Subject: Hydraulic lid box kit for our schools catalogue

Hello,

We sell science kits to schools by catalogue. Teachers keep asking for something that shows pupils how a push travels through water. We'd like a small box, built by the pupil, whose lid is opened and shut by water worked from a hand control beside it. We expect to sell 2,000 a year. It has to be a cheap product, since schools buy it by the class set.

Shut, the box should be no more than 120 x 120 mm on the table and 120 mm high, and the filled toy no more than 200 g. A 60 mm cube must fit inside as a prize. The control should open the lid at least 60 degrees, and the lid should stay where the pupil stops. It lifts nothing but itself. A hand must also be able to fold it right back. The control should work from 150 mm away from the box.

A pupil pushes with about 10 N, and with 15 N at most. Someone will hold the lid shut against that, and someone will tug at whatever moves with the same 15 N. Nothing may break. Pupils should be able to read how much water they have moved, to half a millilitre.

The kit is posted unbuilt, in a pack no more than 30 mm thick. Pupils of ten and up must be able to put it together in a 40-minute lesson, with no tools, glue or screws. It's used indoors on a school table, where some water will be spilt. Parts that wear should be ones a school can replace from ordinary stock.

How it's made, and by whom, is up to you.

Regards,
Product buyer, school science range

## Design

The water has little work to do. A lid that covers a box of this size weighs about 0.2 N, and the thumb offers 10 N. What is hard is the rest: getting 60 degrees from a short stroke, keeping room for the cube, turning a water line under a low box, and holding it all together without glue. The worst loads come from misuse: 15 N on the control with the lid held, and a 15 N tug on the moving part.

**Sixty degrees from a short stroke**

For pump and cylinder I take two 5 ml syringes. They are cheap, clear, graduated every 0.2 ml and sold everywhere. Both have a 12.45 mm bore, or 122 mm², so a millilitre is 8.2 mm of travel at either end and the pupil sees equal movement for equal push. The full charge gives 41 mm.

The lift syringe could be hinged at its foot and pinned to the lid. That would pull the lid shut as well as push it open, but it needs two more pivots and a swinging tube. I stand it upright and let the lid rest loose on the thumb disc. The lid never reaches the vertical under water power, so its own weight brings it back when the hand plunger is drawn.

The lid touches the rim of the disc nearest the hinge, 16.75 mm from the hinge line. At full stroke the disc is 38.5 mm above that line, which puts the lid at 68 degrees; I expect play to take about two of them. A lever of 25 mm would give only 59 degrees. So would too little water: 3 ml in the same bore ends at 56.

The lid is 28.6 cm³ of board, about 21 g, with its weight 42.2 mm from the hinge. Level, it asks 0.206 N × 42.2 mm = 8.7 N mm, or 0.52 N at the disc. I estimate 2 N of drag in each seal, so the thumb needs about 4.5 N of its 10. The same drag holds the lid wherever the pupil stops.

**Leaving room for the cube**

The box is 100 mm square outside and 94 mm inside, with 78 mm from floor to rim. With the syringe midway between the side walls, its barrel would leave 40 mm on each side and 57 mm in front, so the cube would not go in. I put its axis 9 mm from one side wall. A bracket there reaches 25 mm into the box, which leaves 69 mm beside it.

The price is a lid pushed near one edge. With 15 N on the control, 11 N reaches the disc. If the free edge is held, the hinge takes 11 × 73/90 = 9 N, nearly all on the nearer pivot. That pivot is 5.9 x 3 mm and loaded 1.9 mm from its root, so it sees about 2 MPa. It can be part of the lid.

**Turning the tube under the floor**

The water leaves the lift syringe downward and has to turn onto the table. If the barrel's shoulder stood on the floor, the 7.5 mm nozzle would end 7.5 mm above the table, and a 4.5 mm tube would have to turn on a radius of 5.25 mm. I reckon that this tube kinks at 5.6 mm. So the lift syringe is a Luer lock type, standing on the rim of its 5 mm collar. The nozzle tip is then 12.5 mm up and the turn has a radius of 10.25 mm. That is still only 2.3 tube diameters. Taller feet would ease it, but this already stays clear of the kink.

The collar's rim, 10 mm outside and 8 mm inside, also takes the downward load: 11 N on 28 mm² is 0.4 MPa. The tube's end, stretched over the nozzle, wedges in a 5 mm hole in the floor, and this only centres the barrel. Without the collar that wedge would carry everything, and I estimate that it slips at about 10 N.

The tube is soft silicone, 4.5 mm outside and 2.5 mm inside. A stiff one could tip the box, which takes about 1.3 N × 50/88 = 0.74 N under the syringe; I estimate 0.3 N from this tube. It is pushed 6 mm onto each nozzle with no clamp. At 15 N the water reaches 1.2 bar at most, which tries to push it off with under 2 N. A length of 300 mm leaves about 195 mm outside the front wall.

**Holding without glue**

At 2,000 kits a year a moulded box would have to carry its tools, and it would not post flat. Seven flat pieces from 3 mm MDF, laser-cut, need no tooling at all. Acrylic would crack where I want a joint to crush. Sheet of 5 mm would take the toy to about 220 g.

MDF varies in thickness, so the joints must forgive it. Each tab is 0.1 mm narrower than its slot but carries two round nibs that make it 0.3 mm wider; they crush and grip. The slots are 3.25 mm high where the tip enters and close to 2.8 mm at their ends, which pinches the sheet. The floor has eight such tabs. The side walls have two fingers on each upright edge, and the end walls' notches close by 0.25 mm a side at the mouth, so that the side walls can't creep outward. The slot sizes follow the measured thickness of each batch.

The bracket is a U that lies 0.5 mm over the syringe's finger flange. Its 12.4 mm opening stands 0.3 mm off the plunger's ribs and backs them against the lid's sideways push of about 0.2 N. For the first 15 mm of stroke the plunger's narrow waist is in the opening, so the barrel can lean a little there. If someone tugs the plunger up with 15 N at the flange's far edge, 16.5 mm from the wall, the tab roots see 15 MPa. MDF of this thickness should give 23.

The lid turns in 7 mm holes in two ears. The flat pivots have a diagonal of 6.6 mm, so they turn freely, and the walls trap them. Ahead of the hinge the lid is necked to 93.2 mm to pass the ears. Folded right back, it lies on the rear wall.

**Building it**

The pupil fills the hand syringe and the tube and bleeds them to 5 ml, away from the board. The floor goes into the wall that will carry the syringe. The tube comes up through the floor, goes on the nozzle, and is drawn back until the collar stands. Then come the bracket, the lid's first pivot, the other side wall and, last, the two end walls. A worn lift syringe comes out in the reverse order.

**Against the brief**

- Size: met. 100 x 104 mm over the pivots, 103 mm high over the ears.
- Mass: met. About 140 g filled; I carry 155 g to allow for denser board.
- Cube: met, with 69 x 94 x 78 mm free.
- Opening: met, 68 degrees, about 66 with play; 180 by hand.
- Staying put and a 10 N push: to be tested; both hold on the estimated seal drag.
- 15 N misuse: met by calculation with the lid held shut, though the grip of the joints is to be tested, and so is a tug on the lid, the tube or the hand plunger. Not shown for a tug on the lift plunger: upward, my 15 MPa loads both bracket tabs equally and leaves out the notch at their sharp roots; sideways, the ribs and the bracket's hold aren't worked out. Both sums must be done before release, and whatever falls short changed: wider tabs, a catch on the bracket, or a syringe with stiffer plunger ribs. Missed when a hand forces the lid down from past about 60 degrees, as told below.
- Control at 150 mm: met, about 195 mm.
- Reading to half a millilitre: met, 0.2 ml.
- Pack of 30 mm: met. Six panels stack to 18 mm, with the syringes beside them.
- No tools, glue or screws: none are called for. Whether a ten-year-old can press every joint home, and in 40 minutes, is to be tested.
- Replaceable parts: missed for the panels, to be tested for the rest. Syringes and tube are ordinary goods, but no make is confirmed yet against these sizes, and the bracket's height depends on it. The panels' joints wear too, and those panels aren't ordinary goods; what that needs is told below.
- Spilt water: to be tested, but not as drawn. Bare MDF swells, so spills must be wiped up, and the board must be sealed or changed for a moisture-resistant grade. The model still has it bare.
- Cheap: not costed. Board, laser time, bought parts and packing have to be priced first.

There are three weak spots, and all of them are still open. Pressing down by hand on a lid open past about 60 degrees pushes the plunger sideways and jams it; I estimate that 8 N at the edge would bend it, so the guide must say to shut the lid with the control. A guide won't stop a 15 N hand, so before release the hinge must be changed to let the lid go rearward, unbroken, before the plunger bends, yet still hold the 9 N upward of a lid held shut, and be tested with 15 N on the edge of the open lid. The model doesn't have this change yet: its lid still turns in the plain 7 mm holes. The end walls and bracket hold by friction alone; any that 15 N pulls loose in the test needs a catch, which isn't drawn. And the nibs crush once, so a kit that is rebuilt often will loosen, as will one whose lift syringe is changed. Either the joints must be altered to stand rebuilding, or you must tell me whether spare panels from you would do.

design.py (build123d, millimetres) builds the pieces and their assembly, and ends with product, the parts list, where each made piece names the folder of its shop programs. Its other words: bodies: what moves as one, the first standing still; joins: how the copies of a body hold; joints: a tree, each at 0 in the pose drawn; holds_by: the pair that keeps a setting, or hand, or load; stops: copies that meet at the end of a range; couples: gears, screws, belts and cables; followers: pushed along until they touch; cables: drawn only; order: each copy with the way it comes from, and how far; show: about six seconds of the product at work; tube: a soft hose that may be pinched shut; in_place: wound, tied or threaded where it sits; yearly: how many are made in a year; spec: the ratings, loads, sizes and flows of such a product; drives: what moves each axis; tools: tool points with their payload.

FILE: design.py
"""Hydraulic lid box: a laser-cut MDF kit whose lid is lifted by a syringe, worked through a tube by a second one."""

from math import asin, atan2, cos, degrees, hypot, pi, radians, sin, sqrt, tan

from build123d import *


# Box
SHEET = 3  # set to each batch of MDF as measured; slots and tabs follow
SIDE = 100
HEIGHT = 93
INSIDE = SIDE - 2 * SHEET
GRIP = 0.3  # over its two nibs a tab or finger is this much wider than its slot; they crush and hold without glue
TAB_PLAY = 0.1  # beside the nibs it is this much narrower, so that a hand can press it in
NIB_RADIUS = 1.5
LEAD_IN = 0.8  # chamfer that starts a tab in its slot
SLOT_PLAY = 0.25  # where the tab's tip enters, a slot is this much higher than the sheet is thick
PINCH = 0.2  # at its ends it closes to this much under the sheet, and the tab's chamfers wedge in there
FINGER = 17
LIP = 0.2  # at a notch's mouth, on each side; it keeps the side wall from creeping outward
FINGER_HEIGHTS = (30.5, 68)
ARCH_WIDTH, ARCH_HEIGHT, ARCH_RADIUS = 60, 6, 6
FLOOR_TOP = 15
FLOOR_TAB, FLOOR_TAB_PITCH = 18, 42
# The floor's hole passes the bare tube. The tapered nozzle, with the tube's cuff on it, wedges in it like a bung,
# 0.55 tight, which centres the lift barrel; the barrel's collar stands on the floor round it
NOZZLE_HOLE = 5

# Hinge and lid
EAR_WIDTH, EAR_HEIGHT, EAR_RADIUS = 14, 10, 4
HINGE_X = (EAR_WIDTH - INSIDE) / 2
HINGE_Z = HEIGHT + SHEET / 2
HINGE_HOLE = 7
PIVOT_WIDTH = 5.9  # its diagonal is 0.4 under the hole
PIVOT_PROUD = 2
LID_REACH = SIDE / 2 - HINGE_X
LID_TAIL = 6  # behind the hinge; it swings down 1 clear of the rear wall
LID_NECK = 13  # ahead of the hinge, the lid is narrowed to pass the ears
LID_END_PLAY = 0.4  # on each side
LID_ANGLE = 60
LID_BACK = 180  # folded right back by hand, it lies on the rear wall

# Syringe: 5 ml, three-piece, ISO 7886-1, ordered by these sizes; z = 0 is the root of its nozzle
BARREL_D, BORE = 13.7, 12.45
BARREL_LENGTH, PLUNGER_TOP = 62, 72
END_WALL, END_CONE = 1, 1.5
FLANGE_LENGTH, FLANGE_WIDTH, FLANGE_THICK, FLANGE_RADIUS = 24, 15, 1.5, 5.5  # finger flange
BEAD, BEAD_DEPTH = 0.2, 4  # retaining bead inside the mouth
LUER_D, LUER_LENGTH, LUER_TAPER = 4, 7.5, 0.06  # male 6 % Luer slip cone, ISO 80369-7
LUER_BORE, LUER_CHAMFER = 2, 0.4  # inside the tube's end
COLLAR_D, COLLAR_THREAD, COLLAR_LENGTH = 10, 8, 5
MILLILITRES = 5
STROKE = round(MILLILITRES * 1000 / (pi * BORE**2 / 4))
TICKS_PER_ML, TICK_WIDTH, TICK_DEPTH, TICK_SHORT, TICK_LONG = 5, 0.25, 0.1, 3.5, 6
SEAL_LENGTH, SEAL_LIP, SEAL_GROOVE, SEAL_SQUEEZE = 4.5, 1.5, 0.2, 0.3
SEAL_FRONT = END_WALL + END_CONE
SEAL_BACK = SEAL_FRONT + SEAL_LENGTH
KNOB_D, KNOB_NECK_D, KNOB_STEP = 9.5, 8, 2  # the seal snaps over it
HEAD_D, HEAD_THICK = 12.2, 1
RIB_SPAN, RIB_THICK = 11.8, 1.2
WAIST_SPAN, WAIST_LENGTH, WAIST_BLEND = 8, 10, 13
THUMB_D, THUMB_THICK = 13.5, 1.4

# Lift syringe and its bracket. The floor carries the barrel, and the bracket over its flange shuts it in.
BRACKET_WIDTH, BRACKET_DEPTH = 32, 25
BRACKET_TAB, BRACKET_TAB_PITCH = 5.5, 22.5
LIFT_FROM_WALL = BRACKET_DEPTH - BRACKET_WIDTH / 2
LIFT_X, LIFT_Y, LIFT_Z = -16.5, INSIDE / 2 - LIFT_FROM_WALL, FLOOR_TOP + COLLAR_LENGTH
FLANGE_PLAY = 0.5  # between flange and bracket
BRACKET_Z = LIFT_Z + BARREL_LENGTH + FLANGE_PLAY
PLUNGER_TURN = 20
RIB_PLAY = 0.3
OPENING_WIDTH = RIB_SPAN + 2 * RIB_PLAY
OPENING_DEPTH = LIFT_FROM_WALL + OPENING_WIDTH / 2

# The lid rides on the rim of the thumb disc; one syringe holds the water that the other lacks
LEVER = LIFT_X - THUMB_D / 2 - HINGE_X
THUMB_HOME = LIFT_Z + PLUNGER_TOP  # 1 under the shut lid
LIFT_OUT = HINGE_Z + LEVER * tan(radians(LID_ANGLE)) - SHEET / 2 / cos(radians(LID_ANGLE)) - THUMB_HOME
HAND_OUT = STROKE - LIFT_OUT
FULL_RISE = THUMB_HOME + STROKE - HINGE_Z
LID_FULL = degrees(atan2(FULL_RISE, LEVER) + asin(SHEET / 2 / hypot(FULL_RISE, LEVER)))

# Hand syringe: it lies on the table on its shoulder and one wing of its flange
HAND_X, HAND_Y, HAND_HEADING = 137, 85, 128
HAND_TILT = atan2((FLANGE_LENGTH - BARREL_D) / 2, BARREL_LENGTH - FLANGE_THICK - END_CONE)
HAND_Z = BARREL_D / 2 * cos(HAND_TILT) - END_CONE * sin(HAND_TILT)
HAND_AXIS = Vector(cos(HAND_TILT), 0, sin(HAND_TILT)).rotate(Axis.Z, HAND_HEADING)
HAND_WING = Vector(-sin(HAND_TILT), 0, cos(HAND_TILT)).rotate(Axis.Z, HAND_HEADING)
HAND_PLANE = Plane((HAND_X, HAND_Y, HAND_Z), x_dir=HAND_WING, z_dir=HAND_AXIS)
LIFT_PLANE = Plane((LIFT_X, LIFT_Y, LIFT_Z))
NOZZLES = [plane.offset(-LUER_LENGTH) for plane in (LIFT_PLANE, HAND_PLANE)]

# Tube
TUBE_D = 4.5
TUBE_BORE = 2.5  # a wall of 1 keeps it round in the turn under the floor
CUFF_LENGTH = 6  # each end is stretched over its nozzle
TUBE_HEADING = -42  # from under the lift nozzle to the front arch
TUBE_RUN = [(50, -16), (85, -29), (117, -25), (139, -11), (154, 8), (160, 32)]
# From the lift nozzle down onto the table the tube turns on R10.25, as wide as the feet allow; it kinks under R5.6.
# It pushes up with 0.3 N there, and the box would lift at 0.75 N
TUBE_BEND = LIFT_Z - LUER_LENGTH - TUBE_D / 2

# Forces in N, and the level lid's own moment in N mm; thumb and seal forces are estimates
THUMB_FORCE, THUMB_PEAK, SEAL_DRAG = 10, 15, 2
LID_MOMENT = 9

BOTTOM = (Align.CENTER, Align.MIN)


def tab(width, length=SHEET):
    """A tab that points along +y from the origin, with a lead-in at its tip."""
    with BuildSketch() as shape:
        Rectangle(width, length, align=BOTTOM)
        chamfer(shape.vertices().group_by(Axis.Y)[-1], LEAD_IN)
    return shape.sketch


def press_tab(length):
    """A tab for a slot of that length, with a crush nib on each flank."""
    with BuildSketch() as shape:
        with Locations((0, (SHEET - LEAD_IN) / 2)), GridLocations(length + GRIP - 2 * NIB_RADIUS, 0, 2, 1):
            Circle(NIB_RADIUS)
        Rectangle(length + 2 * GRIP, SHEET - LEAD_IN, align=BOTTOM, mode=Mode.INTERSECT)
        add(tab(length - TAB_PLAY))
    return shape.sketch


def press_slot(length):
    """A slot that takes the tip of its tab with play, and tapers at both ends to pinch the tab's corners."""
    tip, high, low = length / 2 - LEAD_IN, (SHEET + SLOT_PLAY) / 2, (SHEET - PINCH) / 2
    with BuildSketch() as shape:
        Polygon((0, -high), (tip, -high), (length / 2, -low), (length / 2, low), (tip, high), (0, high), align=None)
        mirror(about=Plane.YZ)
    return shape.sketch


def notch():
    """The notch for a corner finger, open toward +y; its lips close over the finger's outer corners."""
    half, lip = FINGER / 2, (FINGER - TAB_PLAY) / 2 - LIP
    with BuildSketch() as shape:
        Polygon((0, 0), (half, 0), (half, SHEET - LEAD_IN), (lip, SHEET), (0, SHEET), align=None)
        mirror(about=Plane.YZ)
    return shape.sketch


def wall_blank(width):
    """What all four walls start from: a panel with an arch between its feet."""
    with BuildSketch() as shape:
        Rectangle(width, HEIGHT, align=BOTTOM)
        Trapezoid(ARCH_WIDTH, ARCH_HEIGHT, 45, align=BOTTOM, mode=Mode.SUBTRACT)
        fillet([v for v in shape.vertices() if abs(v.X) < width / 2 - 1], ARCH_RADIUS)
    return shape.sketch


def floor_slots():
    with BuildSketch() as shape:
        with Locations((0, FLOOR_TOP - SHEET / 2)), GridLocations(FLOOR_TAB_PITCH, 0, 2, 1):
            add(press_slot(FLOOR_TAB))
    return shape.sketch


def make_side_wall():
    """One pattern serves both sides, so the bracket slots of the near wall stay empty."""
    with BuildPart() as wall:
        with BuildSketch() as outline:
            add(wall_blank(INSIDE))
            with Locations((HINGE_X, HEIGHT)):
                Rectangle(EAR_WIDTH, EAR_HEIGHT, align=BOTTOM)
            fillet(outline.vertices().group_by(Axis.Y)[-1], EAR_RADIUS)
            for way in (1, -1):
                with Locations(*[(way * INSIDE / 2, z) for z in FINGER_HEIGHTS]):
                    add(press_tab(FINGER), rotation=-90 * way)
            add(floor_slots(), mode=Mode.SUBTRACT)
            with Locations((LIFT_X, BRACKET_Z + SHEET / 2)), GridLocations(BRACKET_TAB_PITCH, 0, 2, 1):
                add(press_slot(BRACKET_TAB), mode=Mode.SUBTRACT)
            with Locations((HINGE_X, HINGE_Z)):
                Circle(HINGE_HOLE / 2, mode=Mode.SUBTRACT)
        extrude(amount=SHEET)
    return wall.part


def make_end_wall():
    """Front and rear wall, notched for the side walls' fingers."""
    with BuildPart() as wall:
        with BuildSketch() as outline:
            add(wall_blank(SIDE))
            for way in (1, -1):
                with Locations(*[(way * INSIDE / 2, z) for z in FINGER_HEIGHTS]):
                    add(notch(), rotation=-90 * way, mode=Mode.SUBTRACT)
            add(floor_slots(), mode=Mode.SUBTRACT)
        extrude(amount=SHEET)
    return wall.part


def make_floor():
    with BuildPart() as floor:
        with BuildSketch():
            Rectangle(INSIDE, INSIDE)
            with PolarLocations(INSIDE / 2, 4), GridLocations(0, FLOOR_TAB_PITCH, 1, 2):
                add(press_tab(FLOOR_TAB), rotation=-90)
            with Locations((LIFT_X, LIFT_Y)):
                Circle(NOZZLE_HOLE / 2, mode=Mode.SUBTRACT)
        extrude(amount=SHEET)
    return floor.part


def make_lid():
    """The origin is on the hinge line; the two pivots are cut in one piece with the plate."""
    neck = INSIDE - 2 * LID_END_PLAY
    with BuildPart() as lid:
        with BuildSketch():
            with Locations((LID_NECK, 0)):
                Rectangle(LID_REACH - LID_NECK, SIDE, align=(Align.MIN, Align.CENTER))
            with Locations((-LID_TAIL, 0)):
                Rectangle(LID_TAIL + LID_NECK, neck, align=(Align.MIN, Align.CENTER))
            with PolarLocations(neck / 2, 2, start_angle=90):
                add(tab(PIVOT_WIDTH, LID_END_PLAY + SHEET + PIVOT_PROUD), rotation=-90)
        extrude(amount=SHEET / 2, both=True)
    return lid.part


def make_bracket():
    """A U round the lift plunger, which lies over the barrel's flange; y = 0 is the wall's inner face."""
    with BuildPart() as bracket:
        with BuildSketch():
            SlotOverall(2 * BRACKET_DEPTH, BRACKET_WIDTH, rotation=90)
            SlotOverall(2 * OPENING_DEPTH, OPENING_WIDTH, rotation=90, mode=Mode.SUBTRACT)
            Rectangle(BRACKET_WIDTH, BRACKET_DEPTH, align=BOTTOM, mode=Mode.SUBTRACT)
            with GridLocations(BRACKET_TAB_PITCH, 0, 2, 1):
                add(press_tab(BRACKET_TAB))  # the tabs in the far wall
        extrude(amount=SHEET)
    return bracket.part


def luer_radius(from_tip):
    return (LUER_D + LUER_TAPER * from_tip) / 2


def cuff_radius(from_tip):
    """Outside of the tube where it is stretched over the nozzle; the rubber keeps its section's area."""
    return sqrt(luer_radius(from_tip) ** 2 + (TUBE_D**2 - TUBE_BORE**2) / 4)


def make_barrel():
    outer, inner, bead_z = BARREL_D / 2, BORE / 2, BARREL_LENGTH - BEAD_DEPTH
    with BuildPart() as barrel:
        with BuildSketch(Plane.XZ):
            Polygon(
                (LUER_BORE / 2, -LUER_LENGTH), (LUER_D / 2 - LUER_CHAMFER, -LUER_LENGTH),
                (luer_radius(LUER_CHAMFER), LUER_CHAMFER - LUER_LENGTH), (luer_radius(LUER_LENGTH), 0),
                (outer, END_CONE), (outer, BARREL_LENGTH), (inner, BARREL_LENGTH),
                (inner, bead_z + 3 * BEAD), (inner - BEAD, bead_z), (inner, bead_z - 3 * BEAD),
                (inner, SEAL_FRONT), (LUER_BORE / 2, END_WALL), align=None)
        revolve(axis=Axis.Z)
        with BuildSketch(Plane.XY.offset(BARREL_LENGTH)):
            RectangleRounded(FLANGE_LENGTH, FLANGE_WIDTH, FLANGE_RADIUS)
            Circle(inner, mode=Mode.SUBTRACT)
        extrude(amount=-FLANGE_THICK)
        # the scale by which the charge is measured: a tick every 0.2 ml
        ticks = MILLILITRES * TICKS_PER_ML
        for k in range(1, ticks + 1):
            with BuildSketch(Plane.XY.offset(SEAL_FRONT + k * STROKE / ticks)):
                Rectangle(TICK_SHORT if k % TICKS_PER_ML else TICK_LONG, BARREL_D, align=(Align.CENTER, Align.MAX))
                Circle(outer - TICK_DEPTH, mode=Mode.SUBTRACT)
        extrude(amount=TICK_WIDTH / 2, both=True, mode=Mode.SUBTRACT)
    return barrel.part


def make_lift_barrel():
    """The same barrel with a Luer lock collar, whose rim bears on the floor; the tube's cuff goes up inside it."""
    with BuildPart() as barrel:
        add(make_barrel())
        with BuildSketch(Plane.XY.offset(-COLLAR_LENGTH)):
            Circle(COLLAR_D / 2)
            Circle(COLLAR_THREAD / 2, mode=Mode.SUBTRACT)
        extrude(amount=COLLAR_LENGTH + END_WALL)
    return barrel.part


def knob():
    """Half section of the knob on the plunger's head, from its tip back to the head."""
    tip, step = SEAL_BACK - 2 * KNOB_STEP, SEAL_BACK - KNOB_STEP
    return [(0, tip), (KNOB_NECK_D / 2, tip), (KNOB_D / 2, step), (KNOB_NECK_D / 2, step), (KNOB_NECK_D / 2, SEAL_BACK)]


def make_plunger():
    """Drawn pushed home, in the barrel's coordinates."""
    head, thumb = SEAL_BACK + HEAD_THICK, PLUNGER_TOP - THUMB_THICK
    waist = thumb - WAIST_LENGTH
    with BuildPart() as plunger:
        with BuildSketch(Plane.XZ):
            Polygon(*knob(), (HEAD_D / 2, SEAL_BACK), (HEAD_D / 2, head), (0, head), align=None)
        revolve(axis=Axis.Z)
        with BuildSketch(Plane.XZ, Plane.YZ):
            with BuildLine():
                Polyline((0, thumb), (0, head), (RIB_SPAN / 2, head), (RIB_SPAN / 2, waist - WAIST_BLEND))
                TangentArc((RIB_SPAN / 2, waist - WAIST_BLEND), (WAIST_SPAN / 2, waist), tangent=(0, 1))
                Polyline((WAIST_SPAN / 2, waist), (WAIST_SPAN / 2, thumb), (0, thumb))
            make_face()
            mirror(about=Plane.YZ)
        extrude(amount=RIB_THICK / 2, both=True)
        with BuildSketch(Plane.XY.offset(thumb)):
            Circle(THUMB_D / 2)
        extrude(amount=THUMB_THICK)
    return plunger.part


def make_seal():
    """The rubber piston: a cone that fits the barrel's end, and two lips that press on the bore."""
    lip, groove = BORE / 2 + SEAL_SQUEEZE, BORE / 2 - SEAL_GROOVE
    with BuildPart() as seal:
        with BuildSketch(Plane.XZ):
            with BuildLine():
                Polyline((groove, SEAL_BACK), *reversed(knob()), (0, END_WALL), (LUER_BORE / 2, END_WALL), (groove, SEAL_FRONT))
                for z in (SEAL_FRONT, SEAL_BACK - SEAL_LIP):
                    ThreePointArc((groove, z), (lip, z + SEAL_LIP / 2), (groove, z + SEAL_LIP))
                Line((groove, SEAL_FRONT + SEAL_LIP), (groove, SEAL_BACK - SEAL_LIP))
            make_face()
        revolve(axis=Axis.Z)
    return seal.part


def tube_route():
    """Down from the lift nozzle, along the table, out through the front arch and round to the hand syringe."""
    start, end = (nozzle.origin for nozzle in NOZZLES)
    heading = Vector(1, 0, 0).rotate(Axis.Z, TUBE_HEADING)
    landing = start + (heading - Vector(0, 0, 1)) * TUBE_BEND
    with BuildLine() as route:
        TangentArc(start, landing, tangent=(0, 0, -1))
        run = Spline(landing, *[(x, y, TUBE_D / 2) for x, y in TUBE_RUN], tangents=(heading, (0, 1, 0)))
        Spline(run @ 1, end, tangents=(run % 1, HAND_AXIS))
    return route.wire()


def make_tube():
    """Drawn as it lies, with a cuff at each end where it is stretched over a nozzle."""
    with BuildPart() as tube:
        with BuildSketch(NOZZLES[0]):
            Circle(TUBE_D / 2)
            Circle(TUBE_BORE / 2, mode=Mode.SUBTRACT)
        sweep(path=tube_route())
        for end in NOZZLES:
            with BuildSketch(Plane(end.origin, x_dir=end.x_dir, z_dir=-end.y_dir)):
                Polygon(
                    (TUBE_BORE / 2, 0), (TUBE_D / 2, 0), (cuff_radius(LUER_CHAMFER), LUER_CHAMFER),
                    (cuff_radius(CUFF_LENGTH), CUFF_LENGTH), (luer_radius(CUFF_LENGTH), CUFF_LENGTH),
                    (luer_radius(LUER_CHAMFER), LUER_CHAMFER), align=None)
            revolve(axis=Axis(end.origin, end.z_dir))
    return tube.part


if __name__ == "__main__":
    side_wall, end_wall, floor, lid, bracket = make_side_wall(), make_end_wall(), make_floor(), make_lid(), make_bracket()
    barrel, lift_barrel, plunger, seal, tube = make_barrel(), make_lift_barrel(), make_plunger(), make_seal(), make_tube()
    lift_piston = Location(LIFT_PLANE) * Location((0, 0, LIFT_OUT), (0, 0, PLUNGER_TURN))
    hand_piston = Location(HAND_PLANE) * Location((0, 0, HAND_OUT), (0, 0, PLUNGER_TURN))
    assembly = Compound(children=[
        Location((0, 0, FLOOR_TOP - SHEET)) * floor,  # Floor-1
        Location((0, SIDE / 2, 0), (90, 0, 0)) * side_wall,  # Side wall-1
        Location((0, -INSIDE / 2, 0), (90, 0, 0)) * side_wall,  # Side wall-2
        Location((-SIDE / 2, 0, 0), (90, 90, 0)) * end_wall,  # End wall-1
        Location((INSIDE / 2, 0, 0), (90, 90, 0)) * end_wall,  # End wall-2
        Location((LIFT_X, INSIDE / 2, BRACKET_Z)) * bracket,  # Bracket-1
        Location((HINGE_X, 0, HINGE_Z), (0, -LID_ANGLE, 0)) * lid,  # Lid-1
        Location(LIFT_PLANE) * lift_barrel,  # Lift barrel-1
        lift_piston * plunger,  # Plunger-1
        lift_piston * seal,  # Piston seal-1
        Location(HAND_PLANE) * barrel,  # Barrel-2
        hand_piston * plunger,  # Plunger-2
        hand_piston * seal,  # Piston seal-2
        Location((0, 0, 0)) * tube,  # Tube-1
    ])

ROUTE = tube_route()
WATER_WAY = [
    ["lift plunger", LIFT_PLANE.offset(END_WALL + LIFT_OUT).origin, [0, 0, -1]],
    *[["box", ROUTE.position_at(along, PositionMode.LENGTH), ROUTE.tangent_at(along, PositionMode.LENGTH)]
      for along in (0, pi / 2 * TUBE_BEND, *[ROUTE.length * k / 12 for k in range(1, 13)])],
    ["hand plunger", HAND_PLANE.offset(END_WALL + HAND_OUT).origin, HAND_AXIS],
]
SYRINGE = (f"syringe 5 ml, three-piece, centre Luer nozzle {LUER_LENGTH} long (one Luer slip, one Luer lock), barrel {BARREL_D} x {BARREL_LENGTH}, "
           f"flange {FLANGE_LENGTH} x {FLANGE_WIDTH}, {PLUNGER_TOP + LUER_LENGTH} long when shut")

product = {
    "name": "Hydraulic lid box kit",
    "yearly": 2000,
    "pieces": {
        "Floor": {"folder": "floor", "material": "MDF", "finish": "MDF"},
        "Side wall": {"folder": "side_wall", "material": "MDF", "finish": "MDF"},
        "End wall": {"folder": "end_wall", "material": "MDF", "finish": "MDF"},
        "Bracket": {"folder": "bracket", "material": "MDF", "finish": "MDF"},
        "Lid": {"folder": "lid", "material": "MDF", "finish": "MDF"},
        "Barrel": {"bought": SYRINGE, "material": "PP", "finish": "clear", "grams": 2.2},
        "Lift barrel": {"bought": SYRINGE, "material": "PP", "finish": "clear", "grams": 2.35},
        "Plunger": {"bought": SYRINGE, "material": "PP", "finish": "white plastic", "grams": 2},
        "Piston seal": {"bought": SYRINGE, "material": "rubber", "finish": "black rubber", "grams": 0.6},
        "Tube": {"bought": f"silicone tube {TUBE_D} x {TUBE_BORE}, 50 Shore A, 300 long", "material": "silicone", "finish": "clear", "grams": 3.8, "tube": TUBE_D},
    },
    "bodies": {
        "box": ["Floor-1"],
        "lid": ["Lid-1"],
        "lift plunger": ["Plunger-1", "Piston seal-1"],
        "hand plunger": ["Plunger-2", "Piston seal-2"],
    },
    # The kit goes together without glue or tools.
    "joins": [
        *[["Floor-1", wall, "press"] for wall in ("Side wall-1", "Side wall-2", "End wall-1", "End wall-2")],
        *[[side, end, "press"] for side in ("Side wall-1", "Side wall-2") for end in ("End wall-1", "End wall-2")],
        ["Bracket-1", "Side wall-1", "press"],
        ["Tube-1", "Floor-1", "press"],
        # The tube's bore is stretched over each 4 mm nozzle; it is drawn as stretched, with no overlap
        ["Tube-1", "Lift barrel-1", "press"],
        ["Tube-1", "Barrel-2", "press"],
    ],
    "joints": [
        # The syringe lifts the lid from shut to LID_FULL, 68 degrees; only a hand takes it further.
        {"name": "lid", "type": "hinge", "on": "box", "moves": "lid", "at": [HINGE_X, 0, HINGE_Z], "axis": [0, -1, 0], "range": [-LID_ANGLE, LID_BACK - LID_ANGLE]},
        # The 5 ml of water set both strokes: each plunger's way out ends when the other one is home.
        {"name": "lift", "type": "slide", "on": "box", "moves": "lift plunger", "at": LIFT_PLANE.origin, "axis": [0, 0, 1], "range": [-LIFT_OUT, HAND_OUT]},
        {"name": "hand", "type": "slide", "on": "box", "moves": "hand plunger", "at": HAND_PLANE.origin, "axis": -HAND_AXIS, "range": [-LIFT_OUT, HAND_OUT],
         "holds_by": ["Piston seal-2", "Barrel-2"]},
    ],
    "stops": [
        {"joint": "lid", "at": -LID_ANGLE, "between": ["Lid-1", "End wall-2"]},
        {"joint": "lid", "at": LID_BACK - LID_ANGLE, "between": ["Lid-1", "End wall-1"]},
        {"joint": "lift", "at": -LIFT_OUT, "between": ["Piston seal-1", "Lift barrel-1"]},
        {"joint": "hand", "at": HAND_OUT, "between": ["Piston seal-2", "Barrel-2"]},
    ],
    # The link is hydraulic and no cable: water pushes and draws the lift piston, and equal bores make the ratio 1
    "couples": [{"follows": "lift", "drive": "hand", "ratio": 1, "cable": True}],
    # There are no electrics. The supply is a thumb on the hand plunger, 10 N (0.8 bar) and 15 N (1.2 bar) at most.
    "cables": [{"d": 0.3, "finish": "clear", "through": WATER_WAY}],
    # The lift syringe has no motor or controller: it gives the thumb's force less the drag of two seals
    "drives": [{"joint": "lift", "by": ["Lift barrel-1", "Plunger-1"], "rated": THUMB_FORCE - 2 * SEAL_DRAG, "peak": THUMB_PEAK - 2 * SEAL_DRAG, "speed": 30}],
    "followers": [{"joint": "lid", "between": ["Lid-1", "Plunger-1"], "toward": -1}],
    "order": [
        {"put": ["Side wall-1"]},
        {"put": ["Floor-1"], "from": [0, -1, 0], "travel": 20},
        # The tube goes up through the floor, is pushed on the nozzle above it, and goes back until the collar stands on the floor
        {"put": ["Tube-1"], "in_place": "threaded"},
        {"put": ["Lift barrel-1", "Plunger-1", "Piston seal-1"], "from": [0, 0, 1], "travel": 100},
        {"put": ["Bracket-1"], "from": [0, -1, 0], "travel": 40},
        {"put": ["Lid-1"], "from": [0, -1, 0], "travel": 110},
        {"put": ["Side wall-2"], "from": [0, -1, 0], "travel": 20},
        # The end walls come last: their notches hook over the side walls' fingers.
        {"put": ["End wall-1"], "from": [-1, 0, 0], "travel": 20},
        {"put": ["End wall-2"], "from": [1, 0, 0], "travel": 20},
        {"put": ["Barrel-2", "Plunger-2", "Piston seal-2"], "from": HAND_AXIS, "travel": 20},
    ],
    "show": [
        {"move": {"hand": -LIFT_OUT}, "seconds": 2},
        {"move": {"hand": HAND_OUT}, "seconds": 2.5},
        {"move": {"hand": 0}, "seconds": 1.5},
    ],
    # The lid is the only load: it bears on the thumb disc with 0.55 N at most, and is shut by drawing the hand plunger.
    "tools": [{"on": "Lid-1", "at": Vector(HINGE_X, 0, HINGE_Z) + Vector(LID_REACH, 0, 0).rotate(Axis.Y, -LID_ANGLE), "payload_kg": 0}],
    "spec": {
        "grams": 155,  # an estimate for the filled toy; its 7 g of water are not drawn
        "flows": [{"of": "water", "bar": 1.2, "bore": LUER_BORE, "in": HAND_PLANE.offset(HAND_OUT / 2).origin, "out": LIFT_PLANE.offset(LIFT_OUT / 2).origin}],
        "work": [
            {"drive": "hand", "by": "finger", "out": "lift", "travel": STROKE, "newtons": THUMB_FORCE - 2 * SEAL_DRAG},
            {"drive": "hand", "by": "finger", "out": "lid", "travel": int(LID_FULL), "newtons": LID_MOMENT},
        ],
        "loads": [
            {"joint": "hand", "newtons": THUMB_PEAK},
            {"on": "Bracket-1", "newtons": THUMB_PEAK, "way": [0, 0, 1]},
            {"on": "Lift barrel-1", "newtons": THUMB_PEAK - 2 * SEAL_DRAG, "way": [0, 0, -1]},  # the lid held down against the thumb
        ],
    },
}
